We equip cold stores for dairies, and the stores run around the clock with people walking in them. We want a yellow, driverless, laser-guided fork truck that takes milk roll cages from the filling line to the lanes.

1. Load: two full cages in line, 500 kg together. Each cage is 420 mm long, 660 mm wide and 1,326 mm high. Its base is 136 mm above the floor, with 410 mm clear between its swivelling castors.
2. Security: an empty 35 kg cage must stay on when someone leans on its top with 150 N.
3. Space: at most 2.1 m long, 0.8 m wide and 2.3 m high, turning within a 2.6 m circle.
4. Mass: at most 750 kg empty, for our service lifts.
5. Pace: at least 1.4 m/s laden on the level. Both cages taken up within 25 s of stopping in front of them.
6. Floor: concrete, often wet (friction 0.3), with steps of up to 5 mm.
7. Store: 2 to 5 °C and damp. Nothing may drip on floor or goods.
8. People: protection in both directions of travel, to ISO 3691-4, with stop buttons within reach all round.
9. Guidance: by the reflectors already on the walls, strips from 1.9 to 2.3 m above the floor.
10. Energy: 24 V on board and 2.4 kW of motor power in all, to suit our spares. Four hours of work between charges. It must charge itself at our floor plates: 29 V, 120 A, two contacts 140 mm apart and 20 mm above the floor.
11. Volume and cost: 90 trucks a year, at a works cost of no more than €35,000 each.

Processes and suppliers are your choice.

**Design reasoning**

**What the cages dictate**

The cage leaves a tunnel 136 mm high and 410 mm wide. Everything that carries the load has to enter there. With one cage against the body and one near the tip, the load's centre lies about 510 mm behind the body's rear edge.

The main cases are:
- 4.9 kN on the fork
- a stop on a wet floor
- a push at the top of an empty cage: 150 N × 1.19 m = 179 Nm, against 35 kg × 9.81 × 0.16 m = 55 Nm from its weight on a 320 mm fork. It would tip, so it needs holding at the top.

**Carrying 500 kg behind a short body**

| Choice | Taken | Alternative | Why it loses |
|---|---|---|---|
| Support | one central leg under the fork | counterbalance | 500 kg at 0.64 m behind the body wheels needs a 750 kg truck's centre 0.43 m ahead of them, beyond the drive axle, just to balance |
| Leg position | between the cage castors | a leg on each side | 660 mm of cage plus two 75 mm legs with 10 mm of air is 830 mm; the limit is 800 |
| Drive | one steered, driven wheel | two driven wheels | two traction motors, gearboxes and brakes instead of one set and a 300 W steering motor |
| Lift | ball screw | hydraulic ram | oil over a food floor |
| Cage hold | overhead arm with sprung rails | side clamps | they need room beside a 660 mm cage |

The leg is 240 mm wide and 90 mm to its top. The lowered fork nests over it with its top at 106 mm, 30 mm under the cage base. Fork and castors have 45 mm of air on each side, even with the castors turned inward.

I estimate 5.0 kN on the leg. At the bulkhead, 120 mm inside the body, that gives 5.0 kN × 0.785 m = 3.9 kNm, or about 115 MPa in two 20 mm bars and an 8 mm deck of S355. Each pick-up loads the welds there afresh, so their fatigue life has to be worked out.

**Seeing backwards decides the stroke**

The rear scanner looks out over the leg, with its optics reaching 166 mm above the floor. A stroke of 200 mm puts the cage castors at 170 mm, just above them. With the fork down the scanner is covered. The truck may then only creep at 0.1 m/s, with a safety edge at the leg's tip.

**Lifting without loading the screw sideways**

Payload, carriage (0.8 kN) and hold-down springs need about 6 kN. A 600 W motor gives 1.9 Nm. Through 10:1 and a 10 mm lead at 85 %, that is 2π × 19 / 0.010 × 0.85 = 10 kN, at 50 mm/s.

The carriage only rests on the nut, through a spherical washer and a slide washer, so it hardly loads the screw sideways. If the fork lands on a foot, the nut runs on without it: only the weight of fork and load bears on it, and a switch stops the nut after 3 mm. Should the switch fail, keepers pull the carriage along after 10 mm, with 0.5 kN at most. The weight alone, up to 5.7 kN, would crush the foot, so further safety scanners on the arm must watch the floor beside and behind the cages and stop the fork in time. Their number and places have to be worked out.

Four rollers, 333 mm apart in height, take the tilt. The payload gives 4.9 kN × 0.57 m / 0.333 m / 2 = 4.2 kN on each, and the fork's own weight brings that to about 4.7 kN. The hold-down springs add 0.2 kN and a full stop fork-first about 0.4 kN. That makes 5.3 kN on rollers rated 5.2 kN, so they must be stronger or stand further apart.

**Holding the cage tops**

The lift presses the cages against two sprung rails with about 220 N in all. A switch in each beam then ends the lift. A leaning cage can raise a rail by only 14 mm before it meets a solid stop.

If the switches fail under a cage that is too tall, the lift controller's 7.5 kN limit protects the arm: (7.5 − 0.8) / 2 kN × 0.72 m over a section modulus of 18.6 cm³ is 130 MPa in each 60 × 60 × 5 tube.

**Driving and turning on a wet floor**

| Axis | Needed | Given |
|---|---|---|
| Traction | 220 N rolling drag at 1,100 kg and 2 % | 95 Nm / 0.115 m = 830 N |
| Steering | 0.8 × 5 kN × 75 mm / √8 = 106 Nm to scrub the tyre at standstill, with 5 kN on it and friction 0.8 | 0.95 Nm × 70 × 4 × 0.8 = 210 Nm |
| Lift | 6 kN | 7.5 kN, to which the controller limits the motor's 10 kN |

The wheel steers ±90°, so the truck turns about the midpoint of its support wheels. The motor stands still above the slewing bearing while gearbox and wheel swivel, so the motor's heavy leads never twist. One turned plate centres both motor and bearing.

Two sprung wheels steady the body. Each die spring is squeezed by 40 mm at 80 N/mm, which gives 3.2 kN and about 1.7 kN at the tyre. Both swing arms are pinned to one cross shaft, so they give together over humps but resist roll.

At the leg's tip, two castors stand under a rocker that follows steps of 6 mm. With both trailing the same way, one carries 5.0 × 130/180 = 3.6 kN of its 3.9 kN. Braking fork-first puts about 0.5 kN more on the leg and takes that castor to 4.0 kN, so it needs a higher rating or a longer rocker.

**Ninety trucks a year: no dedicated tools**

A €40,000 moulding tool for the hood alone would add €440 to each truck of a year's build. So the shell is laser-cut and folded, and drive units, wheels, screw and sensors are bought.

| Pieces | Material | Process and what it asks |
|---|---|---|
| Chassis, leg, carriage, posts, beams | mostly S355 | laser or saw, weld; seats are machined after welding |
| Body walls, skirts, head | S235, mostly 3 mm | laser, fold, weld; constant wall, open bends |
| Hood, doors, mast cover | DC01, 2 mm | laser, fold |
| Fork cover, rails, buffer bars | stainless 304 | laser and fold, or mill; no paint where cages rub |
| Ring disc; pinion | 42CrMo4; 16MnCr5 | turn, hob, heat treat |
| Centring plate | C45 | turn, drill; both fits in one chucking |
| Guard and slide strips | HDPE | saw, drill, mill |

**Power, cables and bought parts**

The 24 V, 160 Ah lithium-ion pack holds 3.8 kWh. Sprung shoes under the body meet the floor plates, and a contactor keeps them dead until the truck has docked.

Head and arm leads run inside posts and beams. The tip edge's lead runs inside the leg. Two safety scanners, three safety edges and three stop buttons go to a safety controller. The navigation scanner stands on the head, from 1.92 m up.

**Building and servicing it**

1. Weld the chassis, machine the drive and screw seats, add the shell, coat.
2. Fit rocker and castors from below, and the swing axle from the side.
3. Stand the screw in its foot, lower the carriage over it, then fit the yoke and lift motor.
4. Raise the drive unit from below, assembled on the bench, and bolt it on through the shelf; drop the traction motor in from above.
5. Fit electrics, battery, head and covers, and last the arm.

The battery slides out at the near door. With a skirt off, a key reaches the drive wheel's bolts through the side web.

**Check against the brief**

- **Cage fit:** met, a fork 320 mm wide and 106 mm high in a tunnel of 410 × 136 mm, with 840 mm of cages on 919 mm of fork.
- **500 kg:** missed in a fork-first stop until mast rollers and castors are stronger, otherwise to be tested, because of the lift channels' flanges; lift force is 7.5 kN against 6 kN.
- **Cage security:** missed for cages too short to reach the rails until contact strips report them, otherwise to be tested with a 150 N push, above all on the cage next to the body. A push toward the tip lifts its top frame at the body, with 179 Nm against 35 kg × 9.81 × 0.21 m = 72 Nm. Without a pad above it, that frame would rise 12 mm to the rail's bare steel, so the pads run on over both top frames, up to the cage's end.
- **Size:** met, 1,825 × 694 × 2,088 mm of 2,100 × 800 × 2,300 mm, over buttons, locks, edges and scanner. The further scanners on the arm must keep to the brief's limits too, and to its turning circle.
- **Turning circle:** met, 2 × √(1,158² + 232²) = 2.36 m of 2.6 m, over the tips of the hold-down rails.
- **Mass:** estimated at 600 kg; to be weighed.
- **Speed:** met by gearing, π × 0.23 m × 3,000 / 22 / 60 = 1.64 m/s against 1.4 m/s.
- **Pick-up:** about 21 s: 5.6 s down, 9.6 s creeping in, 5.6 s up. To be tested.
- **Floor steps:** missed from standstill and with the fork down, otherwise to be tested. The rocker follows 6 mm and the support wheels ±20 mm. But from standstill a castor's 60 mm rollers under 3.6 kN need 3.6 × 0.66 = 2.4 kN to climb 5 mm, more than the drive wheel grips in the wet, so the truck crosses steps with way on. Stopped against one, it backs off and takes a run, at a speed to be found by test. With the fork down it may take no run, yet its two support wheels need 2 × 1.7 × 0.38 = 1.3 kN, again more than the drive wheel grips. Steps where it picks up or sets down cages must therefore be ground to ramps, if the dairy agrees.
- **Cold, damp, drips:** missed until drip trays are fitted, otherwise to be tested. Gearbox and slewing bearing are sealed, and the steering mesh has a guard. The lift channels end open above the floor and the arm hangs over the milk, so grease and condensate there still need trays.
- **Protection of people:** missed until scanners watch the lowering fork, otherwise to be tested to ISO 3691-4. I estimate 1.55 m of braking in a 2.1 m scanner field; whether the other 0.55 m, or 0.33 s at full speed, covers response and measuring error has to be worked out. A stop button is at most 0.7 m away in plan all round; a reach test must show whether the front needs its own.
- **Guidance height:** met, the scanner stands between 1.92 and 2.09 m, within the strips' 1.9 to 2.3 m.
- **24 V and 2.4 kW:** met, 1.5 + 0.3 + 0.6 kW.
- **Four hours:** to be tested; at about 0.6 kW, 80 % of the pack lasts five.
- **Charging plates:** to be tested. The spacing fits, but the shoes hang at 18 mm, so the plates press them in by only 2 of their 5 mm. If that carries too little current, the collector must hang lower. Lithium-ion cells also seldom take 120 A at 2 °C, so the pack needs a heater or its supplier's release for that.
- **Cost:** not costed; parts and hours have yet to be priced against €35,000. Folded sheet, one traction set and bought units serve it.

The weak spots are my own trades:
- The lowered fork blinds the rear scanner, hence the slow entry.
- Wet grip limits acceleration: 0.3 × 1.2 kN leaves 360 N at the drive wheel's lightest.
- In bends the truck must stay under 0.7 m/s and brake gently.
- The castors and mast rollers have no load in reserve for a fork-first stop.
- The 6 mm flanges of the lift channels need a strain test under the rollers.
- Cages shorter than about 1,318 mm do not reach the rails, and may tip when leaned on. Contact strips in the pads must show that each cage is held, or the truck sets the pair down again. Their places, and leads that follow the sprung rails, have to be worked out.

Open points, not yet in the model that follows:
- Scanners on the arm and contact strips: these hold up its release.
- Stronger mast rollers and castors, drip trays, and pack heating or the supplier's release for cold charging: so do these.
- Ramps at steps where the fork is down: the dairy has to agree to them before release.

design.py (build123d, millimetres) builds the pieces and their assembly, and ends with product, the parts list, where each made piece names the folder of its shop programs. Its other words: bodies: what moves as one, the first standing still; joins: how the copies of a body hold; joints: a tree, each at 0 in the pose drawn; stops: copies that meet at the end of a range; loops: pins that close a linkage; couples: gears, screws, belts and cables; rolls: how it runs on the floor; springs: their two ends; cables: drawn only; order: each copy with the way it comes from, and how far; show: about six seconds of the product at work; along: threaded on before the wire is fixed; carries: the load of its use; yearly: how many are made in a year; spec: the ratings, loads, sizes and flows of such a product; drives: what moves each axis; tools: tool points with their payload; unit: two parts of one bought reducer or screw. Part 1 of 6:

FILE: design.py
"""Laser-guided fork truck for two milk roll cages. The body leads (+x), the fork trails."""

import functools
import math

from build123d import *


# Body shell
HALF, REAR, JAMB, FRONT = 325, -3, 767, 788
CLEAR, SEAM, SILL, SHOULDER, TOP = 30, 240, 372, 1025, 1145
CHAMFER = TOP - SHOULDER
WALL, SKIN = 3, 2
FALL = 3  # degrees by which hood and door tops fall toward the front
SLOPE = math.tan(math.radians(FALL))
WALL_EDGE, LINTEL = 905, 22
HOOD_X, HOOD_GAP, HOOD_SWING = 251.5, 6, 70
DOOR_X0, DOOR_X1, DOOR_GAP, DOOR_DEEP = 121, 729, 4, 16
FRONT_DOOR_TOP, WRAP = 848, 25
REBATE = 21  # depth of the faces on which the doors close
HINGE_IN, HINGE_EYE, HINGE_Z, LUG = 9, 6, (440, 760), 6
LOCK_X, LOCK_Y, LOCK_Z, HOOD_LOCK_Z = 677, -251, (457, 766), 968
EYE_OUT, EYE_D, CORD_DOOR, CORD_FRAME, CORD_Z = 22, 10, 220, 260, 800  # eyes of the doors' check cords, from the hinge
HOOD_HINGE_Y, HOOD_PIN_Z = 178, TOP + 6
PANEL_HOLE = 22.3  # IEC 60947-5-1 push button hole
CLINCH_HOLE = {5: 6.4, 6: 8.7}  # for self-clinching nuts
SKIRT_STEP, SKIRT_SPLIT, SKIRT_END = 120, 679, 700
SKIRT_REAR_SCREWS = [(292, 53), (292, 200)]
SKIRT_SIDE_SCREWS, NOSE_SCREWS = [(668, 217), (690, 88)], [(690, 217), (690, 144)]
EDGE_X0, EDGE_X1, EDGE_D, EDGE_SCREWS_X, EDGE_LEAD_X = 8, 722, 22, (40, 360, 630), 590
STOP_X, ISOLATOR_X = 190, 190
DISPLAY_W, DISPLAY_H, DISPLAY_DOWN = 170, 124, 78
DISPLAY_STUDS = [(u, v) for u in (-78, 78) for v in (-45, 45)]
BUTTONS = [(-160, 70), (-124, 70), (124, 70), (160, 70)]  # across, and down the hood's slope
KEYS = [(-204, 66), (204, 66), (-212, 136)]
LEGEND_T = 1.5
HOOK_R, HOOK_T = 32, 3  # of the hood's lock

# Chassis
SHELF, SHELF_T, SEAT_DEEP = 360, 15, 1.5
DRIVE_SEAT, SLEW_SEAT = SHELF - SEAT_DEEP, SHELF - SHELF_T + SEAT_DEEP  # faced into both sides of the shelf after welding, flat to 0.05
WEB_Y, WEB_T = 200, 10
BULKHEAD_T, CROSS_WEB_X, CROSS_WEB_T = 6, 376, 8
COLLECTOR_X, COLLECTOR_BOLTS, SHOE_Y = 250, (90, 140), 70  # the charging plates lie on either side of the wheels' track
DRAG_STRAP_Y, DRAG_STRAP_Z, DRAG_STRAP, DRAG_STRAP_BEND = 165, 50, (24, 90, 4), 20
RECESS_X, RECESS_Y, APRON_T = 672, -130, 4

# Leg
LEG_HALF, LEG_TOP, LEG_END, LEG_BAR, LEG_DECK = 120, 90, -868, 20, 8
NOSE_END, NOSE_TOP, NOSE_T, NOSE_SCREW_X = -986, 67, 4, -956
TIP_EDGE_D, TIP_EDGE_HALF, TIP_EDGE_Z = 44, 155, 50
EDGE_CAP, EDGE_SEAM = 14, 1  # the rubber caps that close both ends of each safety edge
CHEEK_WIDE, CHEEK_T = 45, 10
ROCKER_X, ROCKER_HALF, ROCKER_LOW, ROCKER_T, ROCKER_GAP = -665, 85, 85, 10, 2
ROCKER_Z, ROCKER_BAR, ROCKER_PIN, PIN_SEAT, ROCKER_BUSH = 64, (30, 35), (16, 50), 30, 18
BLOCK_LONG, BLOCK_BAR, BLOCK_SCREWS_X, BLOCK_SCREW_Z = 166, (20, 35), (-624, -594), 60
CASTOR_PITCH, CASTOR_PLATE, CASTOR_HOLES, CASTOR_TRAIL, ROLLER_D = 180, 104, 80, 40, 60
CASTOR_X = (ROCKER_X - CASTOR_PITCH / 2, ROCKER_X + CASTOR_PITCH / 2)
LEG_LEAD_X, LEG_LEAD_Y, LEG_LEAD_Z, LEG_CLIPS_X = 152, -85, 40, (-800, -550, -270, 0)

# Mast
POST_X, POST_Y, POST_IN, POST_WALL, TUBE_R, RIB_WALL = 120, 60, 200, 5, 6, 2
POST_OUT = POST_IN + POST_Y
STRIP_DEEP, STRIP_WIDE, STRIP_Y, STRIP_SCREWS_Z = 28, 20, 220, (60, 250, 440, 680)
STRIP_LOW, STRIP_SINK = 35, 8
COVER_X, COVER_Z0, COVER_HALF, COVER_SCREW_Y = -35, 700, 233, 243
COVER_SCREWS_Z, CAP_SCREWS_Y, CAP_SCREW_Z = (720, 920, 1120), (-165, 0, 165), 1121
LIFT_X, CHANNEL_W, CHANNEL_H, CHANNEL_WALL, CHANNEL_TOP = 58, 65, 30, 6, 705
POST_CABLE_Z = (930, 975, 885)
TYPE_PLATE, TYPE_PLATE_Z = (100, 90, 1), 1292

# Carriage and fork, as raised
STROKE, OVERTRAVEL = 200, 6  # down to the floor, and up to a steel stop that leaves 26 between buffer bars and mast cover (ISO 13854: 25 for a finger)
FORK_TOP, FORK_LOW, FORK_HALF, FORK_T = 306, 230, 160, 4
FORK_ROOT, FORK_TAPER, FORK_TIP, FORK_TIP_HALF, FORK_LIP = -54, -890, -985, 130, 28
PLATE_X, PLATE_T, PLATE_HALF, PLATE_TOP = -28, 12, 198, 675
BAR_Y, BAR_Z, BAR_LONG, BAR_WIDE, BAR_DEEP, BAR_OFF, BAR_SCREWS, BAR_SINK = 93, 511, 314, 25, 30, 8, 280, 9
TINE_Y, TINE_T, SCREEN_SCREW_X = 130, 20, -8
HEEL_R, HEEL_BACK, HEEL_HIGH = 20, 30, 80  # the tine's rounded heel, behind the carriage plate
FORK_SCREWS_X, CAGE_SENSORS_X = (-850, -600, -350, -100), (-900, -300)
MAST_ROLLER_Z, MAST_ROLLER_D, ROLLER_SHIM = (308, 641), 52.5, 1  # 4.7 kN on each roller at full load

# Lift drive
NUT_Z, NUT_PLATE_T, NUT_PCD, SCREW_D, LEAD, LIFT_RATIO = 560, 20, 65, 32, 10, 10
CARRIER_T, SPHERICAL_H, SLIDE_T = 12, 28, 2
NUT_PLATE = NUT_Z + CARRIER_T + SPHERICAL_H + SLIDE_T
KEEPER, KEEPER_Y, KEEPER_HOLE, CARRIER_HALF, NUT_SWITCH = (16, 60, 12, 18), 90, 19, 105, (-30, 64)
BUFFER_H, FOOT_BUFFER_Y, YOKE_T = 40, 60, 20
FOOT_BORE, FOOT_SEAT, FOOT_BEARING_DOWN = 42.02, 16, 14  # H7, in which a bearing 6004 floats by 2 mm
NUT_BORE, SAFETY_THREAD, SAFETY_SPIGOT = SCREW_D + 0.1, 42, 9
FOOT_TOP, TINE_TOP = NUT_Z - STROKE - BUFFER_H, CHANNEL_TOP - OVERTRAVEL
YOKE_TOP, CHEEK_TOP = CHANNEL_TOP + YOKE_T, FOOT_TOP - YOKE_T
YOKE_FRONT, YOKE_HALF, FOOT_FRONT, FOOT_HALF = 3 - LIFT_X, POST_IN - 2, -35, LEG_HALF - LEG_BAR + CHEEK_T
SCREW_PAD, PAD_BOLTS_Y, PAD_DOWEL_Y, PAD_DOWEL = (180, 30, 6), (-75, -35, 35, 75), 55, (8, 24)
PADS_Z, PAD_FACE = (FOOT_TOP - YOKE_T / 2, YOKE_TOP - YOKE_T / 2), POST_X - SCREW_PAD[2]
THRUST_SPIGOT, HOUSING_H, HOUSING_PCD, LANTERN_H, LANTERN_WAIST, CLAMP_WAY, CLAMP_WAYS_Z = 60, 36, 92, 100, 38, 16, (25, 72)
GEAR_FLANGE, GEAR_D, GEAR_NECK = 84, 80, 60
# The end switches stop the lift and set its zero. The upper one sees the nut plate 3 before the stop, the lower one the washers on the ball nut 5 before the buffers.
END_SWITCHES = [(-60, NUT_PLATE + NUT_PLATE_T + OVERTRAVEL - 3), (0, NUT_Z + CARRIER_T - STROKE + 5)]
HEIGHT_SWITCH = (-TINE_Y - TINE_T / 2, TINE_TOP - 75)  # it sees the near tine for as long as the fork is clear above the rear scanner's window

# Drive and steering unit
STEER_X, WHEEL_D, WHEEL_W, WHEEL_PCD, STEER_RANGE = 540, 230, 75, 80, 90
MODULE, RING_TEETH, PINION_TEETH, BACKLASH = 3, 88, 22, 0.2
PINION_Y = MODULE * (RING_TEETH + PINION_TEETH) / 2
ANGLE_TEETH = 17
ANGLE_Y = -MODULE * (RING_TEETH + ANGLE_TEETH) / 2
DISC_T, RING_PCD, RING_BORE = 24, 140, 100
STOP_R, STOP_ANGLE, STOP_BAR = 112, 73, (40, 15)
SLEW_D, SLEW_H, SLEW_RACE, SLEW_PCD, SLEW_SINK = 248, 38, 196, 228, 13
CENTRING_T, CENTRING_RIM, CENTRING_HUB, HUB_PLAY, SEAT_PLAY = 6, 3, 130, 0.1, 0.04
RING_Z = SLEW_SEAT - CENTRING_T - SLEW_H - DISC_T
SLEW_SEAT_D, MOTOR_SEAT_D, GEAR_SEAT_D = 282, 212, 114
GUARD_Z, GUARD_TOP, GUARD_HALF, GUARD_LIP_Y = 263, 342, 44, 108
GUARD_SCREWS = [(STEER_X + s * 25, GUARD_TOP - 8) for s in (-1, 1)]
MOTOR_D, MOTOR_H, MOTOR_PCD, MOTOR_PILOT, MOTOR_FLANGE = 168, 250, 190, 110, 14
HELICAL, BEVEL, LAYSHAFT_Y, STEER_RATIO = 3.5, 6.3, 72, 70
TERMINALS, TERMINAL_H, TERMINAL_HALF, TERMINAL_PILLARS, TERMINAL_COVER_H = (-24, 0, 24), 14, 52, (-44, 44), 30  # the phase posts of a motor

# Sprung support wheels
SUPPORT_X, SUPPORT_Y, SUPPORT_D, SUPPORT_W = 130, 290, 150, 44
SWING_LONG, SWING_TILT, SWING_Y, SWING_T, SWING_BOSS, SWING_PAD, SWING_STOP = 175, 13, 231, 25, 28, 45, 62
PIVOT_D, PIVOT_PIN, SWING_BORE, BOSS_SPIGOT, BUSH_SEAT, BUSH_LIP, STOP_D, STOP_HOLE = 35, (10, 55), 35.04, 50, 39, 2, 20, 35
SPRING_AT, SPRING_D, SPRING_BORE, SPRING_H, SPRING_LUG_UP, SPRING_LUG_T = 92, 50, 25, 112, 171, 15
PRELOAD_BOLT, PRELOAD_WAY_X, PRELOAD_WAY = 80, 152, 40
WHEEL_BRAKE_R, WHEEL_BRAKE_H, WHEEL_BRAKE_PCD, WHEEL_DISC, WHEEL_LEADS = (28, 58), 25, 76, (14, 20), 11
SPRING_Y = SWING_Y + SWING_T / 2
STUD_OUT, AXLE_TAP, CAP_T, CAP_RECESS = 18, 17, 10, (13.5, 8.5)

# Head
HEAD_LOW, HEAD_CREASE, HEAD_TOP, HEAD_INSET = 1678, 1748, 1838, 65
HEAD_PLAN = [(0, -HALF), (405, -HALF), (405, -90), (205, HALF), (0, HALF)]
NAV_X, NAV_Y, PEDESTAL_D, PEDESTAL_TOP, NAV_D, NAV_Z, LEVEL_PCD = 105, 88, 139.7, 1893, 188, 1924, 168
NAV_PCD, NAV_FOOT, PEDESTAL_WALL, FLANGE_T, LEVEL_T, RIM_T, PATCH_T = 168, 7, 4, 8, 10, 5, 8
RODS, GLAND_AT, LAMP_AT = [(299, 27), (174, 285)], (215, 125), (251, -112)
PATCH_SCREWS = [(x, y) for x in (16, 389) for y in (-309, -110)]
LID_SCREWS = [(16, 309), (180, 309), (16, 190), (282, 128)]
HATCHES, HATCH_RIM = [(40, 300, -185, -50), (40, 170, 10, 190)], 12
HATCH_SCREWS = [[(x, y) for x in (x0 + HATCH_RIM, x1 - HATCH_RIM) for y in (y0 + HATCH_RIM, y1 - HATCH_RIM)] for x0, x1, y0, y1 in HATCHES]
MARKER_X = 65

# Overhead arm
BEAM, BEAM_WALL, BEAM_Y, BEAM_LOW, BEAM_TIP = 60, 5, 210, 1530, -985
BEAM_Z = BEAM_LOW + BEAM / 2
PAD_T, BRACKET_T, BRACKET_Z0, BRACKET_Z1, BRACKET_IN = 12, 12, 1455, 1670, 155
BRACKET_BOLTS = [(y, z) for y in (205, 242) for z in (1475, 1650)]
ARM_LEAD, ARM_LEAD_ROOM = 22, 28  # the hole of the post's grommet, and its way in through pad and bracket
BRIDGE_LONG, BRIDGE_TOP, BRIDGE_STOP_Z, RESET_Y = 100, 1650, 1620, 52
RAIL_Z, RAIL_T, PAD_END, PAD_H, RAIL_HOLES_X = 1508, 3, -66, 12, (-915, -620, -310, -115)
RAIL_ROOT = PLATE_X - BAR_OFF - BAR_DEEP + 6  # just behind a cage that stands against the buffer bars
RAIL_HALF, RAIL_FLANGE, RAIL_TIP, LIP_ANGLE, LIP_LONG, FLAP_LONG = 34, 18, BEAM_TIP - 8, 40, 17, 46
RAIL_PINS_X, RAIL_DROP, RAIL_RISE, GUIDE_PIN, GUIDE_SEAT = (-850, -250), 5, 14, (10, 50, 8, 13), 24
GUIDE_FLANGE, GUIDE_SCREW_X = 48, 17
TRIP_X, RAIL_SWITCH_X, RAIL_SWITCH_SCREWS, RAIL_SWITCH_FOOT = -550, -532, (16, 30), 4
CAMERA_X, CAMERA_Y = -940, -85

# Load
CAGE_X, CAGE_LONG, CAGE_WIDE, CAGE_TUBE, CAGE_CASTOR = -745, 420, 660, 20, 136
CAGE_TIERS = (0, 282, 581, 880)

# Electrics
BATTERY_X, BATTERY, TRAY_T, STRAP_Y, STRAP_GAP = 305, (230, 540, 320), 4, 170, 4
SLIDE_X, SLIDE_BAR, SLIDE_HALF, SLIDE_SCREWS_Y, SLIDE_SINK = 90, (30, 12), 265, (-240, 0, 240), 7
PLUG_X, PLUG_Y, PLUG = 45, 230, (100, 70, 36)
POWER_X, DECK_Z, DECK_END, DECK_HALF = 680, 790, 690, 270
DECK_T, BUS_T, DECK_SLOT = 4, 4, (143, 185, -160, 160)
STAY_Y, STAY_FOOT, STAY_HEAD = 196, (305, 1075), (560, 1090)  # the gas spring's arm is 79 with the hood shut, and 74 with it open


# ---------------------------------------------------------------- features

X, Y, Z = Vector(1, 0, 0), Vector(0, 1, 0), Vector(0, 0, 1)
CUT = Mode.SUBTRACT
PITCH = {3: 0.5, 4: 0.7, 5: 0.8, 6: 1, 8: 1.25, 10: 1.5, 12: 1.75, 16: 2}
SIDES = (-1, 1)


def at(point, z=Z, x=None):
    """The place whose z axis points along z."""
    z = Vector(z)
    return Plane(Vector(point), x if x is not None else (Y if abs(z.X) > 0.9 else X - z * z.X), z).location


def circle_of(count, diameter, start=0.0, centre=(0, 0)):
    turns = [math.radians(start + k * 360 / count) for k in range(count)]
    return [(centre[0] + diameter / 2 * math.cos(a), centre[1] + diameter / 2 * math.sin(a)) for a in turns]


def square_of(long, wide=None, centre=(0, 0)):
    return [(centre[0] + i * long / 2, centre[1] + j * (wide or long) / 2) for i in SIDES for j in SIDES]


def level(spots, z):
    return [(x, y, z) for x, y in spots]


def outline(corners, radius=0.0):
    """A closed sketch through the corners. A third number rounds that corner, radius all others."""
    with BuildSketch() as sketch:
        Polygon(*[c[:2] for c in corners], align=None)
        for corner in corners:
            if r := corner[2] if len(corner) > 2 else radius:
                fillet(sketch.vertices().sort_by_distance((*corner[:2], 0))[0], r)
    return sketch.sketch


def oblong(x0, x1, y0, y1, radius=0.0):
    return outline([(x0, y0), (x1, y0), (x1, y1), (x0, y1)], radius)


def raise_up(sketch, start, end, plane=Plane.XY, mode=Mode.ADD):
    """Extrudes the sketch from start to end along the plane's normal."""
    extrude(plane.offset(start) * sketch, end - start, plane.z_dir, mode=mode)


def block(x0, x1, y0, y1, z0, z1, radius=0.0, mode=Mode.ADD):
    raise_up(oblong(x0, x1, y0, y1, radius), z0, z1, mode=mode)


def pegs(diameter, spots, along, length, mode=Mode.ADD):
    with Locations(*[at(spot, along) for spot in spots]):
        Cylinder(diameter / 2, length, align=(Align.CENTER, Align.CENTER, Align.MIN), mode=mode)


def holes(diameter, spots, along, depth):
    pegs(diameter, spots, along, depth, CUT)


def turn_about(profile, spots=((0, 0, 0),), along=Z, mode=Mode.ADD):
    """Revolves a profile of (radius, height) about each spot."""
    with BuildPart(mode=Mode.PRIVATE) as body:
        revolve(Plane.XZ * outline(profile), Axis.Z)
    add([at(spot, along) * body.part for spot in spots], mode=mode)


def blind_taps(size, spots, along, depth):
    """Tapped blind holes, drilled three pitches deeper and ending in the drill's point."""
    core, floor = (size - PITCH[size]) / 2, depth + 3 * PITCH[size]
    turn_about([(0, 0), (size / 2, 0), (size / 2, depth), (core, depth), (core, floor), (0, floor + 0.6 * core)], spots, along, CUT)


def countersinks(size, diameter, spots, along, depth):
    """Holes for ISO 10642 heads."""
    head = 1.12 * size
    turn_about([(0, 0), (head, 0), (diameter / 2, head - diameter / 2), (diameter / 2, depth), (0, depth)], spots, along, CUT)


def seat(diameter, start, end, lead=0.5):
    """A bore along z with a lead-in at both ends."""
    r = diameter / 2
    turn_about([(0, start), (r + lead, start), (r, start + lead), (r, end - lead), (r + lead, end), (0, end)], mode=CUT)


def hexagon(flats):
    return outline(circle_of(6, flats / math.cos(math.pi / 6)))


def teeth(count):
    """Involute teeth of 20 degrees, with a tooth on +x."""
    pitch = MODULE * count / 2
    base, tip, root = pitch * math.cos(math.radians(20)), pitch + MODULE, pitch - 1.25 * MODULE
    unwound = lambda r: math.tan(math.acos(base / r)) - math.acos(base / r) if r > base else 0
    half = lambda r: (math.pi * MODULE - 2 * BACKLASH) / (4 * pitch) + unwound(pitch) - unwound(r)
    point = lambda r, a: (r * math.cos(a), r * math.sin(a))
    start, step = max(base, root), 2 * math.pi / count
    with BuildLine() as tooth:
        for side in SIDES:
            if start > root:
                Line(point(root, side * half(start)), point(start, side * half(start)))
            ThreePointArc(*[point(r, side * half(r)) for r in (start, pitch, tip)])
        Line(point(tip, -half(tip)), point(tip, half(tip)))
        Line(point(root, half(start)), point(root, step - half(start)))
    wheel = Face(Wire([edge.rotate(Axis.Z, k * 360 / count) for k in range(count) for edge in tooth.edges()]))
    return wheel


def fold(thick, radius, outward, *panels):
    """Base flange and edge flanges of a sheet, from the corners of its outer faces. The first panel looks outward.
    Each further panel is bent along its first two corners; where panels meet otherwise, a seam stays open for a weld."""
    edges = lambda loop: list(zip(loop, loop[1:] + loop[:1]))
    facing = lambda loop: sum((a.cross(b) for a, b in edges(loop)), Vector()).normalized()
    loops, bends, flats = [], [], []
    for panel in panels:
        loop = [Vector(corner) for corner in panel]
        if loops:
            parent = next(k for k, other in enumerate(loops) if loop[0] in other and loop[1] in other)
            bends.append((parent, len(loops)))
        turned = (loop[0], loop[1]) in edges(loops[parent]) if loops else facing(loop).dot(outward) < 0
        loops.append(loop[::-1] if turned else loop)
    for k, loop in enumerate(loops):
        normal, lines = facing(loop), []
        for a, b in edges(loop):
            way, back = (b - a).normalized(), 0
            mate = next((j for j, other in enumerate(loops) if (b, a) in edges(other)), None)
            if mate is not None:
                lean = math.tan(math.radians(normal.get_angle(facing(loops[mate]))) / 2)
                convex = normal.cross(facing(loops[mate])).dot(way) > 0
                back = (radius + thick * convex) * lean if (k, mate) in bends or (mate, k) in bends else thick * lean + (0.2 if lean > 0.3 else 0.6)
            lines.append((a + normal.cross(way) * back, way))
        flats.append([p + u * ((q - p).cross(v).dot(normal) / u.cross(v).dot(normal)) for (p, u), (q, v) in zip(lines[-1:] + lines, lines)])
        extrude(Face(Wire.make_polygon(flats[-1])), thick, -normal)
    for parent, child in bends:
        i, j = next((i, j) for i, e in enumerate(edges(loops[parent])) for j, f in enumerate(edges(loops[child])) if e == f[::-1])
        (a, b), (d, c) = edges(flats[parent])[i], edges(flats[child])[j]
        way, normal, after = (b - a).normalized(), facing(loops[parent]), facing(loops[child])
        neighbours = [edges(loops[parent])[(i + s) % len(loops[parent])] for s in SIDES]
        before, beyond = [0.6 * thick * ((q - p).normalized().dot(way) > 0.1 and any((q, p) in edges(loop) for loop in loops)) for p, q in neighbours]  # reliefs at blunt corners
        a, b = a + way * max((c - a).dot(way), before), b + way * min((d - b).dot(way), -beyond)
        convex = normal.cross(after).dot(way) > 0
        hinge = Axis(a - normal * (radius + thick), way) if convex else Axis(a + normal * radius, -way)
        revolve(Face(Wire.make_polygon([a, b, b - normal * thick, a - normal * thick])), hinge, normal.get_angle(after))


def fold_strip(thick, radius, path, start, end, plane=Plane.XY):
    """A strip bent along a path of corners on one of its faces. The metal lies to the left of the path."""
    corner = lambda p, z: plane.from_local_coords((*p, z))
    panels = [[corner(a, start), corner(a, end), corner(b, end), corner(b, start)] for a, b in zip(path, path[1:])]
    fold(thick, radius, (panels[0][3] - panels[0][0]).cross(plane.z_dir), *panels)


def flanged(base, drop, *edges):
    """The base panel with a flange on each of the numbered edges."""
    base = [Vector(corner) for corner in base]
    pairs = [(base[k], base[(k + 1) % len(base)]) for k in edges]
    return [base, *[[a, b, b + drop, a + drop] for a, b in pairs]]


ALONG_X = Plane((0, 0, 0), Y, X)  # sketches in y and z, extruded along +x
ACROSS = Plane((0, 0, 0), X, -Y)  # sketches in x and z, extruded along -y


# ---------------------------------------------------------------- body shell


def wall_edge(x):
    return WALL_EDGE - (x - POST_X) * SLOPE


def hood_fall(x):
    return (x - HOOD_X) * SLOPE


def side_wall(side):
    y, post, relief = side * HALF, side * (POST_OUT + 2.2), JAMB - 8
    knee, lap, rail = SHOULDER + HALF - abs(post), side * (POST_OUT - 5), wall_edge(FRONT)
    profile = [(REAR, SEAM), (FRONT, SEAM), (FRONT, SILL), (relief, SILL), (relief, SILL + WALL), (JAMB, SILL + WALL),
               (JAMB, FRONT_DOOR_TOP - WALL), (relief, FRONT_DOOR_TOP - WALL), (relief, FRONT_DOOR_TOP), (FRONT, FRONT_DOOR_TOP),
               (FRONT, rail), (POST_X, WALL_EDGE), (POST_X, SHOULDER), (REAR, SHOULDER)]
    face = [(x, y, z) for x, z in profile]
    with BuildPart() as wall:
        fold(WALL, WALL, Y * side, *flanged(face, Y * -side * WRAP, 1, 9), flanged(face, Y * -side * 40, 5)[1],
             [(REAR, y, SEAM), (REAR, y, SHOULDER), (REAR, post, knee), (REAR, lap, knee), (REAR, lap, SEAM)],
             [(REAR, y, SHOULDER), (POST_X, y, SHOULDER), (POST_X, post, knee), (REAR, post, knee)])
        opening = outline([(DOOR_X0, SILL), (DOOR_X1, SILL), *[(x, wall_edge(x) - LINTEL) for x in (DOOR_X1, DOOR_X0)]], 3)
        raise_up(opening, -y - 5, -y + 5, ACROSS, CUT)
    return wall.part


def make_near_wall():
    return side_wall(-1)


def make_far_wall():
    return side_wall(1)


def make_front_band():
    with BuildPart() as band:
        fold_strip(WALL, WALL, [(FRONT, SEAM), (FRONT, SILL), (JAMB + 1, SILL)], WRAP - HALF, HALF - WRAP, ACROSS)
    return band.part


def make_front_rail():
    with BuildPart() as rail:
        fold_strip(WALL, WALL, [(JAMB + 1, FRONT_DOOR_TOP), (FRONT, FRONT_DOOR_TOP), (FRONT, wall_edge(FRONT))], WRAP - HALF, HALF - WRAP, ACROSS)
    return rail.part


def shoulder_place(side):
    """Seat of a stop button, a little below half way up the shoulder."""
    return at((STOP_X, side * (HALF - 47), SHOULDER + 47), Vector(0, side, 1).normalized())


HOOD_HINGE_HOLES = [(17, -15), (17, 15)]  # from the pin, and along it
SADDLE_SCREWS = [(HOOD_X - u, s * HOOD_HINGE_Y + v) for s in SIDES for u, v in HOOD_HINGE_HOLES]


def make_saddle():
    x0, x1 = POST_X + 0.5, HOOD_X - 1.5
    edge = lambda y, z: [(x0, y, z), (x1, y, z)]
    panels = [edge(CHAMFER - HALF, TOP) + edge(HALF - CHAMFER, TOP)[::-1]]
    for s in SIDES:
        panels += [edge(s * (HALF - CHAMFER), TOP) + edge(s * HALF, SHOULDER)[::-1],
                   edge(s * HALF, SHOULDER) + [(x, s * HALF, wall_edge(x)) for x in (x1, x0)]]
    with BuildPart() as saddle:
        fold(WALL, WALL, Z, *panels)
        holes(PANEL_HOLE, [(ISOLATOR_X, 0, TOP)], -Z, WALL)
        holes(CLINCH_HOLE[5], level(SADDLE_SCREWS, TOP), -Z, WALL)
        for s in SIDES:
            holes(PANEL_HOLE, [shoulder_place(s).position], Vector(0, -s, -1), WALL + 1)
    return saddle.part


def hood_point(x, y, z):
    return Vector(x, y, z - hood_fall(x))


BROW = hood_point(FRONT - CHAMFER, 0, TOP)
DOWNHILL = (hood_point(FRONT, 0, SHOULDER) - BROW).normalized()
CONSOLE = Plane(BROW, Y, DOWNHILL.cross(Y))  # the hood's front slope: x across, y uphill


def console(across, down, out=0.0):
    return CONSOLE.location * Pos(across, -down, out)


def hood_leaf_place(side):
    return Pos(HOOD_X, side * HOOD_HINGE_Y, HOOD_PIN_Z) * Rot(0, FALL, 0)


def make_hood():
    x0, x1, inner = HOOD_X + 1.5, FRONT - CHAMFER, HALF - CHAMFER
    top = [hood_point(x, y, TOP) for x, y in ((x0, -inner), (x1, -inner), (x1, inner), (x0, inner))]
    plan = ((x0, -HALF), (FRONT, -HALF), (FRONT, HALF), (x0, HALF))
    crease, rim = [hood_point(x, y, SHOULDER) for x, y in plan], [Vector(x, y, wall_edge(x) + HOOD_GAP) for x, y in plan]
    rows = [[upper[k], upper[k + 1], lower[k + 1], lower[k]] for upper, lower in ((top, crease), (crease, rim)) for k in range(3)]
    with BuildPart() as hood:
        fold(SKIN, SKIN, Z, top, *rows)
        window = oblong(12 - DISPLAY_W / 2, DISPLAY_W / 2 - 12, 10 - DISPLAY_H / 2 - DISPLAY_DOWN, DISPLAY_H / 2 - 10 - DISPLAY_DOWN, 3)
        raise_up(window, -SKIN - 1, 1, CONSOLE, CUT)
        holes(4.5, [console(u, DISPLAY_DOWN + v, 1).position for u, v in DISPLAY_STUDS], -CONSOLE.z_dir, SKIN + 2)
        holes(PANEL_HOLE, [console(*spot, 1).position for spot in BUTTONS + KEYS], -CONSOLE.z_dir, SKIN + 2)
        holes(PANEL_HOLE, [(FRONT, 0, HOOD_LOCK_Z)], -X, SKIN)
        holes(5.5, [(hood_leaf_place(s) * Pos(u, v, -5)).position for s in SIDES for u, v in HOOD_HINGE_HOLES], (-SLOPE, 0, -1), SKIN + 2)
    return hood.part


def side_door(side):
    x0, x1, y = DOOR_X0 + DOOR_GAP, DOOR_X1 - DOOR_GAP, side * HALF
    face = [(x0, y, SILL + DOOR_GAP), (x1, y, SILL + DOOR_GAP), *[(x, y, wall_edge(x) - LINTEL - DOOR_GAP) for x in (x1, x0)]]
    with BuildPart() as door:
        fold(SKIN, SKIN, Y * side, *flanged(face, Y * -side * DOOR_DEEP, 0, 1, 2, 3))
        holes(PANEL_HOLE, [(LOCK_X, y, z) for z in LOCK_Z], Y * -side, SKIN)
    return door.part


def make_near_door():
    return side_door(-1)


def make_far_door():
    return side_door(1)


def make_front_door():
    z0, z1 = SILL + DOOR_GAP, FRONT_DOOR_TOP - DOOR_GAP
    with BuildPart() as door:
        fold(SKIN, SKIN, X, *flanged([(FRONT, -HALF, z0), (FRONT, HALF, z0), (FRONT, HALF, z1), (FRONT, -HALF, z1)], X * -DOOR_DEEP, 0, 1, 2, 3))
        holes(PANEL_HOLE, [(FRONT, LOCK_Y, z) for z in LOCK_Z], -X, SKIN)
    return door.part


def side_skirt(side):
    y, step = side * HALF, SKIRT_STEP - 2
    profile = [(REAR, CLEAR), (SKIRT_END, CLEAR), (SKIRT_END, step), (SKIRT_SPLIT - 1, step), (SKIRT_SPLIT - 1, SEAM - 2), (REAR, SEAM - 2)]
    with BuildPart() as skirt:
        fold(WALL, WALL, Y * side, *flanged([(x, y, z) for x, z in profile], Y * -side * (HALF - POST_OUT + 5), 5))
        holes(5.5, [(x, y, z) for x, z in SKIRT_SIDE_SCREWS] + [(x, y, CLEAR + EDGE_D / 2) for x in EDGE_SCREWS_X], Y * -side, WALL)
        holes(10, [(EDGE_LEAD_X, y, CLEAR + EDGE_D / 2)], Y * -side, WALL)  # for the safety edge's lead
        holes(5.5, [(REAR, side * v, z) for v, z in SKIRT_REAR_SCREWS], X, WALL)
    return skirt.part


def make_near_skirt():
    return side_skirt(-1)


def make_far_skirt():
    return side_skirt(1)


SCANNER_Y, FRONT_SCANNER_Z, REAR_SCANNER_Z = -222, 64, 92


def make_front_skirt():
    with BuildPart() as skirt:
        fold_strip(WALL, WALL, [(SKIRT_SPLIT + 1, -HALF), (FRONT, -HALF), (FRONT, HALF), (SKIRT_SPLIT + 1, HALF)], SKIRT_STEP, SEAM - 2)
        window = [(-30, 196), (30, 196), (30, 150), (8, 138), (8, 126), (-8, 126), (-8, 138), (-30, 150)]
        raise_up(outline([(SCANNER_Y + y, z) for y, z in window], 4), FRONT - WALL, FRONT, ALONG_X, CUT)
        for s in SIDES:
            holes(5.5, [(x, s * HALF, z) for x, z in NOSE_SCREWS], Y * -s, WALL)
    return skirt.part


# ---------------------------------------------------------------- mast


def post(side):
    y0, y1 = sorted((side * POST_IN, side * POST_OUT))
    with BuildPart() as tube:
        block(0, POST_X, y0, y1, SHELF, HEAD_LOW, TUBE_R)
        block(POST_WALL, POST_X - POST_WALL, y0 + POST_WALL, y1 - POST_WALL, SHELF, HEAD_LOW, TUBE_R - POST_WALL, CUT)
        holes(5, [(0, side * COVER_SCREW_Y, z) for z in COVER_SCREWS_Z] + [(0, side * STRIP_Y, z) for z in STRIP_SCREWS_Z if z > SHELF], X, POST_WALL)
        holes(ARM_LEAD, [(0, side * STRIP_Y, BEAM_Z)], X, POST_WALL)  # cable way to the arm
        holes(25, [(POST_X, side * (POST_IN + POST_Y / 2), z) for z in POST_CABLE_Z], -X, POST_WALL)
    return tube.part


def make_near_post():
    return post(-1)


def make_far_post():
    return post(1)


def make_type_plate():
    with BuildPart() as plate:
        block(-TYPE_PLATE[0] / 2, TYPE_PLATE[0] / 2, -TYPE_PLATE[1] / 2, TYPE_PLATE[1] / 2, 0, TYPE_PLATE[2], 3)
    return plate.part


def make_post_rib():
    with BuildPart() as rib:
        block(-STRIP_DEEP, 0, -STRIP_WIDE / 2, STRIP_WIDE / 2, 0, BRACKET_Z0 - TOP, 3)
        block(RIB_WALL - STRIP_DEEP, -RIB_WALL, RIB_WALL - STRIP_WIDE / 2, STRIP_WIDE / 2 - RIB_WALL, 0, BRACKET_Z0 - TOP, 1, CUT)
    return rib.part


def make_guard_strip():
    with BuildPart() as strip:
        block(-STRIP_DEEP, 0, -STRIP_WIDE / 2, STRIP_WIDE / 2, STRIP_LOW, COVER_Z0)
        holes(5.5, [(0, 0, z) for z in STRIP_SCREWS_Z], -X, STRIP_DEEP)
        holes(10, [(-STRIP_DEEP, 0, z) for z in STRIP_SCREWS_Z], X, STRIP_SINK)
    return strip.part


def make_mast_cover():
    foot = COVER_SCREW_Y + 10
    path = [(-SKIN, foot), (-SKIN, COVER_HALF), (COVER_X, COVER_HALF), (COVER_X, -COVER_HALF), (-SKIN, -COVER_HALF), (-SKIN, -foot)]
    with BuildPart() as cover:
        fold_strip(SKIN, SKIN, path, COVER_Z0, TOP - 8)
        holes(5.5, [(0, s * COVER_SCREW_Y, z) for s in SIDES for z in COVER_SCREWS_Z], -X, SKIN)
        holes(CLINCH_HOLE[5], [(COVER_X, y, CAP_SCREW_Z) for y in CAP_SCREWS_Y], X, SKIN)
    return cover.part


LEDGE_SCREWS = [(POST_X - 10, s * 150) for s in SIDES]


def make_mast_cap():
    with BuildPart() as cap:
        fold_strip(WALL, WALL, [(POST_X, TOP), (COVER_X - WALL, TOP), (COVER_X - WALL, TOP - 36)], 0.5 - POST_IN, POST_IN - 0.5, ACROSS)
        holes(5.5, [(COVER_X, y, CAP_SCREW_Z) for y in CAP_SCREWS_Y], -X, WALL)
        holes(5.5, level(LEDGE_SCREWS, TOP), -Z, WALL)
    return cap.part


def make_cap_ledge():
    """Under the saddle's rear edge"""
    with BuildPart() as ledge:
        block(POST_X - 20, POST_X + 16, 15 - POST_IN, POST_IN - 15, -LUG, 0, 3)
        holes(5, level(LEDGE_SCREWS, 0), -Z, LUG)
    return ledge.part


# ---------------------------------------------------------------- head


def inset(plan, by, rear=None):
    """The head's plan with its edges moved in, the rear edge by rear."""
    lines = []
    for k, (a, b) in enumerate(zip(plan, plan[1:] + plan[:1])):
        way = (Vector(b) - Vector(a)).normalized()
        lines.append((Vector(a) + Z.cross(way) * (rear if k == len(plan) - 1 and rear is not None else by), way))
    corners = [p + u * ((q - p).cross(v).Z / u.cross(v).Z) for (p, u), (q, v) in zip(lines[-1:] + lines, lines)]
    return [(c.X, c.Y) for c in corners]


def marker_place(side):
    out = Vector(0, side * (HEAD_CREASE - HEAD_LOW), -HEAD_INSET).normalized()
    return at((MARKER_X, side * (HALF - HEAD_INSET / 2), (HEAD_LOW + HEAD_CREASE) / 2), out)


def make_head_pan():
    floor, crease, rim = level(inset(HEAD_PLAN, HEAD_INSET, 0), HEAD_LOW), level(HEAD_PLAN, HEAD_CREASE), level(HEAD_PLAN, HEAD_TOP - WALL)
    rows = [[lower[k], lower[k + 1], upper[k + 1], upper[k]] for lower, upper in ((floor, crease), (crease, rim)) for k in range(4)]
    with BuildPart() as pan:
        fold(WALL, WALL, -Z, floor, *rows, [floor[4], floor[0], crease[0], rim[0], rim[4], crease[4]])
        for s in SIDES:
            block(20, POST_X - 20, s * (POST_IN + 8), s * (POST_OUT - 14), HEAD_LOW, HEAD_LOW + WALL, 8, CUT)  # cable way
            holes(10, [marker_place(s).position], -Plane(marker_place(s)).z_dir, WALL + 1)
        for (x0, x1, y0, y1), spots in zip(HATCHES, HATCH_SCREWS):
            block(x0 + 2 * HATCH_RIM, x1 - 2 * HATCH_RIM, y0 + 2 * HATCH_RIM, y1 - 2 * HATCH_RIM, HEAD_LOW, HEAD_LOW + WALL, 8, CUT)
            holes(CLINCH_HOLE[5], level(spots, HEAD_LOW), Z, WALL)
    return pan.part


def make_head_rim():
    """Takes the lid's screws"""
    with BuildPart() as rim:
        extrude(outline(inset(HEAD_PLAN, WALL), 5), RIM_T, Z)
        extrude(outline(inset(HEAD_PLAN, 26), 10), RIM_T, Z, mode=CUT)
        block(8, 397, -122, -98, 0, RIM_T)
        holes(5, level(PATCH_SCREWS + LID_SCREWS, 0), Z, RIM_T)
    return rim.part


PATCH_LEAD = (200, -200)


def make_head_lid():
    with BuildPart() as lid:
        extrude(outline(HEAD_PLAN, 3), WALL, Z)
        holes(5.5, level(PATCH_SCREWS + LID_SCREWS, 0), Z, WALL)
        holes(PANEL_HOLE, level(RODS + [PATCH_LEAD], 0), Z, WALL)
        holes(16.5, level([GLAND_AT], 0), Z, WALL)
    return lid.part


def make_head_hatch():
    with BuildPart() as hatch:
        block(*HATCHES[0], 0, WALL, 8)
        holes(5.5, level(HATCH_SCREWS[0], 0), Z, WALL)
        holes(PANEL_HOLE, level([LAMP_AT], 0), Z, WALL)
    return hatch.part


def make_far_hatch():
    with BuildPart() as hatch:
        block(*HATCHES[1], 0, WALL, 8)
        holes(5.5, level(HATCH_SCREWS[1], 0), Z, WALL)
    return hatch.part


def make_patch_plate():
    with BuildPart() as plate:
        block(0, HEAD_PLAN[1][0], -HALF, HEAD_PLAN[2][1], 0, PATCH_T, 4)
        holes(5.5, level(PATCH_SCREWS, 0), Z, PATCH_T)
        holes(PANEL_HOLE, level([PATCH_LEAD], 0), Z, PATCH_T)
    return plate.part


def make_pedestal():
    with BuildPart() as tube:
        pegs(PEDESTAL_D, [(0, 0, 0)], Z, PEDESTAL_TOP - FLANGE_T - HEAD_TOP)
        holes(PEDESTAL_D - 2 * PEDESTAL_WALL, [(0, 0, 0)], Z, PEDESTAL_TOP - FLANGE_T - HEAD_TOP)
    return tube.part


def make_pedestal_flange():
    with BuildPart() as flange:
        pegs(NAV_D + 4, [(0, 0, 0)], Z, FLANGE_T)
        holes(100, [(0, 0, 0)], Z, FLANGE_T)
        holes(9, level(circle_of(3, LEVEL_PCD, 0), 0), Z, FLANGE_T)
    return flange.part


def make_levelling_plate():
    with BuildPart() as plate:
        pegs(NAV_D + 4, [(0, 0, 0)], Z, LEVEL_T)
        holes(8, level(circle_of(3, LEVEL_PCD, 0), 0), Z, LEVEL_T)
        holes(6, level(circle_of(3, NAV_PCD, 60), 0), Z, LEVEL_T)
    return plate.part


# ---------------------------------------------------------------- overhead arm

BEAM_ROOT = -PAD_T - BRACKET_T
CAMERA_SCREWS_X, CAMERA_LEAD_X = (CAMERA_X - 18, CAMERA_X + 18), CAMERA_X + 130
BRIDGE_LEAD = (BEAM_TIP + 55, BEAM_Y - 5)


def make_arm_pad():
    """On the post, between it and the arm's bracket."""
    with BuildPart() as pad:
        raise_up(oblong(POST_IN - 14, POST_OUT - 2, BRACKET_Z0, BRACKET_Z1, 4), 0, PAD_T)
        holes(10, level(BRACKET_BOLTS, 0), Z, PAD_T)
        holes(ARM_LEAD_ROOM, [(STRIP_Y, BEAM_Z, 0)], Z, PAD_T)
    return pad.part


def make_arm_bracket():
    corners = [(BRACKET_IN + 20, BRACKET_Z0), (POST_OUT - 2, BRACKET_Z0), (POST_OUT - 2, BRACKET_Z1), (BRACKET_IN + 20, BRACKET_Z1),
               (BRACKET_IN, BRACKET_Z1 - 50), (BRACKET_IN, BRACKET_Z0 + 50)]
    with BuildPart() as bracket:
        extrude(outline(corners, 5), BRACKET_T, Z)
        holes(11, level(BRACKET_BOLTS, 0), Z, BRACKET_T)
        holes(ARM_LEAD_ROOM, [(STRIP_Y, BEAM_Z, 0)], Z, BRACKET_T)
        holes(9, [(BRACKET_IN + y, z, 0) for y, up in ((21, 35), (14, 72)) for z in (BRACKET_Z0 + up, BRACKET_Z1 - up)], Z, BRACKET_T)
    return bracket.part


def beam(side):
    half, inner = BEAM / 2, BEAM / 2 - BEAM_WALL
    with BuildPart() as tube:
        raise_up(oblong(-half, half, -half, half, TUBE_R), BEAM_TIP, BEAM_ROOT, ALONG_X)
        raise_up(oblong(-inner, inner, -inner, inner, TUBE_R - BEAM_WALL), BEAM_TIP, BEAM_ROOT, ALONG_X, CUT)
        holes(GUIDE_SEAT, [(x, 0, -half) for x in RAIL_PINS_X], Z, BEAM_WALL)  # seats of the guide bushes
        holes(4, [(x + s * GUIDE_SCREW_X, 0, -half) for x in RAIL_PINS_X for s in SIDES], Z, BEAM_WALL)  # for their screws
        holes(12, [(TRIP_X, 0, -half)], Z, BEAM_WALL)  # for the trip pin
        holes(18, [(x, 0, half) for x in (*RAIL_PINS_X, TRIP_X)], -Z, BEAM_WALL)  # ways in for the pins
        holes(17, [(RAIL_SWITCH_X, 0, -half)], Z, BEAM_WALL)  # for the rail switch
        holes(4, [(RAIL_SWITCH_X + x, 0, -half) for x in RAIL_SWITCH_SCREWS], Z, BEAM_WALL)
        if side > 0:
            holes(20, [(BRIDGE_LEAD[0], BRIDGE_LEAD[1] - BEAM_Y, half)], -Z, BEAM_WALL)  # cable way to the bridge
        else:
            holes(5, [(x, half, -10) for x in CAMERA_SCREWS_X], -Y, BEAM_WALL)
            holes(PLUG_WAY, [(CAMERA_LEAD_X, half, 0)], -Y, BEAM_WALL)
    return tube.part


def make_near_beam():
    return beam(-1)


def make_far_beam():
    return beam(1)


def make_bridge():
    x0, x1, low = BEAM_TIP - WALL, BEAM_TIP + BRIDGE_LONG, BEAM_LOW + BEAM
    inner, outer, foot = BEAM_Y - BEAM / 2, BEAM_Y + BEAM / 2 - 2.2, low + 2.2
    top = [(x0, -inner, BRIDGE_TOP), (x1, -inner, BRIDGE_TOP), (x1, inner, BRIDGE_TOP), (x0, inner, BRIDGE_TOP)]
    arch = [(outer, foot), (outer, BEAM_LOW), (inner, BEAM_LOW), (inner, low)]
    with BuildPart() as bridge:
        fold(WALL, WALL, Z, top,
             [top[0], top[1], (x1, -outer, foot), (x0, -outer, foot)], [top[3], top[2], (x1, outer, foot), (x0, outer, foot)],
             [top[1], top[2], (x1, outer, foot), (x1, -outer, foot)],
             [top[0], top[3], *[(x0, y, z) for y, z in arch], *[(x0, -y, z) for y, z in arch[::-1]]])
        holes(PANEL_HOLE, [(x0, y, BRIDGE_STOP_Z) for y in (0, RESET_Y)], X, WALL)
    return bridge.part


LIP_WAY = -X.rotate(Axis.Y, -LIP_ANGLE)


def make_hold_down_rail():
    """Its flanges pass outside the beam as it rises. Its steel ends 22 behind the tip edge's face."""
    half, lug, tip, end = RAIL_HALF, BEAM / 2 - 8, RAIL_TIP, RAIL_ROOT - 12
    base = [(tip, -lug, 0), (BEAM_TIP + 4, -lug, 0), (BEAM_TIP + 4, -half, 0), (end, -half, 0), (end, -lug, 0), (RAIL_ROOT, -lug, 0)]
    base += [(x, -y, z) for x, y, z in base[::-1]]
    tab = flanged(base, Z * -20, 5)[1]
    with BuildPart() as rail:
        fold(RAIL_T, RAIL_T, -Z, *flanged(base, Z * RAIL_FLANGE, 2, 8), tab, flanged(tab, Vector(22, 0, -27), 2)[1], flanged(base, LIP_WAY * LIP_LONG, 11)[1])
        holes(8.5, [(x, 0, 0) for x in (*RAIL_PINS_X, TRIP_X)], Z, RAIL_T)
        for s in SIDES:
            holes(3.2, [(x, s * half, 11) for x in RAIL_HOLES_X], Y * -s, RAIL_T)
    return rail.part


def make_rail_flap():
    """Bonded under the rail's lip. It reaches as far back as the tip edge, and folds away from whatever it meets."""
    with BuildPart() as flap:
        raise_up(outline([(3, -22, 0), (FLAP_LONG, -22), (FLAP_LONG, 22), (3, 22, 0)], 5), 0, RAIL_T)
    return flap.part


def make_hold_down_pad():
    with BuildPart() as pad:
        block(BEAM_TIP + 10, PAD_END, -25, 25, -PAD_H, 0, 3)
        holes(22, [(x, 0, 0) for x in (*RAIL_PINS_X, TRIP_X)], -Z, PAD_H)
    return pad.part


CAMERA_TOP = BEAM_Z - 6


def make_camera_bracket():
    y0 = BEAM / 2 - BEAM_Y
    with BuildPart() as bracket:
        fold_strip(WALL, WALL, [(CAMERA_Y + 50, CAMERA_TOP + 12), (y0, CAMERA_TOP + 12), (y0, BEAM_LOW + 12)], CAMERA_X - 35, CAMERA_X + 35, ALONG_X)
        holes(5.5, [(x, y0, BEAM_Z - 10) for x in CAMERA_SCREWS_X], Y, WALL)
        holes(5.5, [(CAMERA_X, CAMERA_Y + y, CAMERA_TOP + 12) for y in (-30, 30)], -Z, WALL)
    return bracket.part


# ---------------------------------------------------------------- leg, carriage and fork


def make_leg_bar():
    under, low = LEG_TOP - LEG_DECK, NOSE_TOP - NOSE_T
    with BuildPart() as bar:
        extrude(outline([(NOSE_END + 10, CLEAR), (CROSS_WEB_X, CLEAR), (CROSS_WEB_X, under), (LEG_END, under), (LEG_END, low), (NOSE_END + 10, low)]), LEG_BAR, Z)
        holes(14, [(NOSE_SCREW_X, 47, 0)], Z, LEG_BAR)
        holes(6, [(NOSE_SCREW_X, low, LEG_BAR / 2)], -Y, low - 47)
        holes(9, [(x, BLOCK_SCREW_Z, 0) for x in BLOCK_SCREWS_X], Z, LEG_BAR)
    return bar.part


def make_leg_deck():
    """Runs on under the bulkhead to the cross web, so that the leg keeps its section where it is bent most."""
    with BuildPart() as deck:
        block(LEG_END, CROSS_WEB_X, -LEG_HALF, LEG_HALF, -LEG_DECK, 0)
        holes(6, level(square_of(*COLLECTOR_BOLTS, (COLLECTOR_X, 0)), 0), -Z, LEG_DECK)  # for the collector
        holes(30, [(COLLECTOR_X, s * SHOE_Y, 0) for s in SIDES], -Z, LEG_DECK)  # for its plugs
        holes(PLUG_WAY, [(LEG_LEAD_X, LEG_LEAD_Y, 0)], -Z, LEG_DECK)  # cable way
        long, wide = (CASTOR_PITCH + CASTOR_PLATE) / 2 + 2 * ROCKER_GAP, ROCKER_HALF + ROCKER_GAP
        block(ROCKER_X - long, ROCKER_X + long, -wide, wide, -LEG_DECK, 0, 12, CUT)
    return deck.part


def make_leg_cheek(spare=0):
    """Stands on the leg beside the rear scanner, and braces it against the bulkhead. Its top carries the screw foot, and loses its spare after welding."""
    low, top = CHEEK_TOP - CHEEK_WIDE, CHEEK_TOP + spare
    with BuildPart() as cheek:
        extrude(outline([(0, LEG_TOP), (CHEEK_WIDE, LEG_TOP), (CHEEK_WIDE, low, 20), (POST_X, low), (POST_X, top), (0, top)]), CHEEK_T, Z)
    return cheek.part


NOSE_TOP_SCREWS = [(NOSE_SCREW_X, s * (LEG_HALF - LEG_BAR / 2)) for s in SIDES]

def make_leg_nose():
    path = [(LEG_END - NOSE_T, LEG_TOP), (LEG_END - NOSE_T, NOSE_TOP), (NOSE_END, NOSE_TOP), (NOSE_END, CLEAR + 4)]
    with BuildPart() as nose:
        fold_strip(NOSE_T, NOSE_T, path, -LEG_HALF, LEG_HALF, ACROSS)
        holes(5.5, [(NOSE_END, y, TIP_EDGE_Z - 5) for y in (-60, 60)], X, NOSE_T)
        holes(6.6, level(NOSE_TOP_SCREWS, NOSE_TOP), -Z, NOSE_T)
        raise_up(oblong(LEG_LEAD_Y - 4, LEG_LEAD_Y + 4, CLEAR, TIP_EDGE_Z - 1, 3), NOSE_END, NOSE_END + NOSE_T, ALONG_X, CUT)  # the edge's lead is laid in from below
    return nose.part


def make_fork_cover():
    plan = [(FORK_ROOT, -FORK_HALF), (FORK_TAPER, -FORK_HALF), (FORK_TIP, -FORK_TIP_HALF), (FORK_TIP, FORK_TIP_HALF), (FORK_TAPER, FORK_HALF), (FORK_ROOT, FORK_HALF)]
    top = level(plan, FORK_TOP)
    low = [(x, y, FORK_TOP - FORK_LIP if x == FORK_TIP else FORK_LOW) for x, y in plan]
    with BuildPart() as cover:
        fold(FORK_T, FORK_T + 1, Z, top, *[[top[k], top[k + 1], low[k + 1], low[k]] for k in range(5)])
        countersinks(5, 5.5, [(x, s * (TINE_Y + TINE_T / 2), FORK_TOP) for x in FORK_SCREWS_X for s in SIDES], -Z, FORK_T)
        holes(20, [(x, 0, FORK_TOP) for x in CAGE_SENSORS_X], -Z, FORK_T)
        countersinks(4, 4.5, [(x, s * 22, FORK_TOP) for x in CAGE_SENSORS_X for s in SIDES], -Z, FORK_T)
    return cover.part


def make_fork_heel():
    path = [(FORK_HALF, FORK_LOW), (FORK_HALF, FORK_TOP), (-FORK_HALF, FORK_TOP), (-FORK_HALF, FORK_LOW)]
    with BuildPart() as heel:
        fold_strip(FORK_T, FORK_T + 1, path, FORK_ROOT + 1, PLATE_X, ALONG_X)
    return heel.part


BAR_SPOTS = [(s * BAR_Y, BAR_Z + k * BAR_SCREWS / 2) for s in SIDES for k in SIDES]


def make_carriage_plate():
    notch, under = TINE_Y + TINE_T, FORK_TOP - FORK_T
    half = [(notch, under, 0), (notch, FORK_LOW, 0), (PLATE_HALF, FORK_LOW), (PLATE_HALF, PLATE_TOP)]
    with BuildPart() as plate:
        extrude(outline(half + [(-c[0], *c[1:]) for c in half[::-1]], 5), PLATE_T, Z)
        holes(8, level(BAR_SPOTS, 0), Z, PLATE_T)
    return plate.part


def make_carriage_screen():
    """Stands on the carriage plate and slides behind the mast cover. It hides the ball screw, and leaves no ledge or gap that takes a finger."""
    face = PLATE_X + 1
    with BuildPart() as screen:
        fold_strip(SKIN, SKIN, [(face, COVER_Z0 + STROKE + 15), (face, PLATE_TOP), (0, PLATE_TOP)], -PLATE_HALF, PLATE_HALF, ACROSS)
        holes(5.5, [(SCREEN_SCREW_X, s * (TINE_Y + TINE_T / 2), PLATE_TOP) for s in SIDES], Z, SKIN)
    return screen.part


def make_buffer_bar():
    with BuildPart() as bar:
        block(-BAR_LONG / 2, BAR_LONG / 2, -BAR_WIDE / 2, BAR_WIDE / 2, -BAR_DEEP, 0, 8)
        holes(9, [(k * BAR_SCREWS / 2, 0, 0) for k in SIDES], -Z, BAR_DEEP)
        holes(15, [(k * BAR_SCREWS / 2, 0, 0) for k in SIDES], -Z, BAR_SINK)
    return bar.part


# ---------------------------------------------------------------- bought fittings on the outside

SOCKET_D, SOCKET_H, PLUG_WAY = 14, 12, 18  # M12 plug, IEC 61076-2-101, and the hole that lets it through


def sockets(spots, along, diameter=SOCKET_D):
    pegs(diameter, spots, along, SOCKET_H)
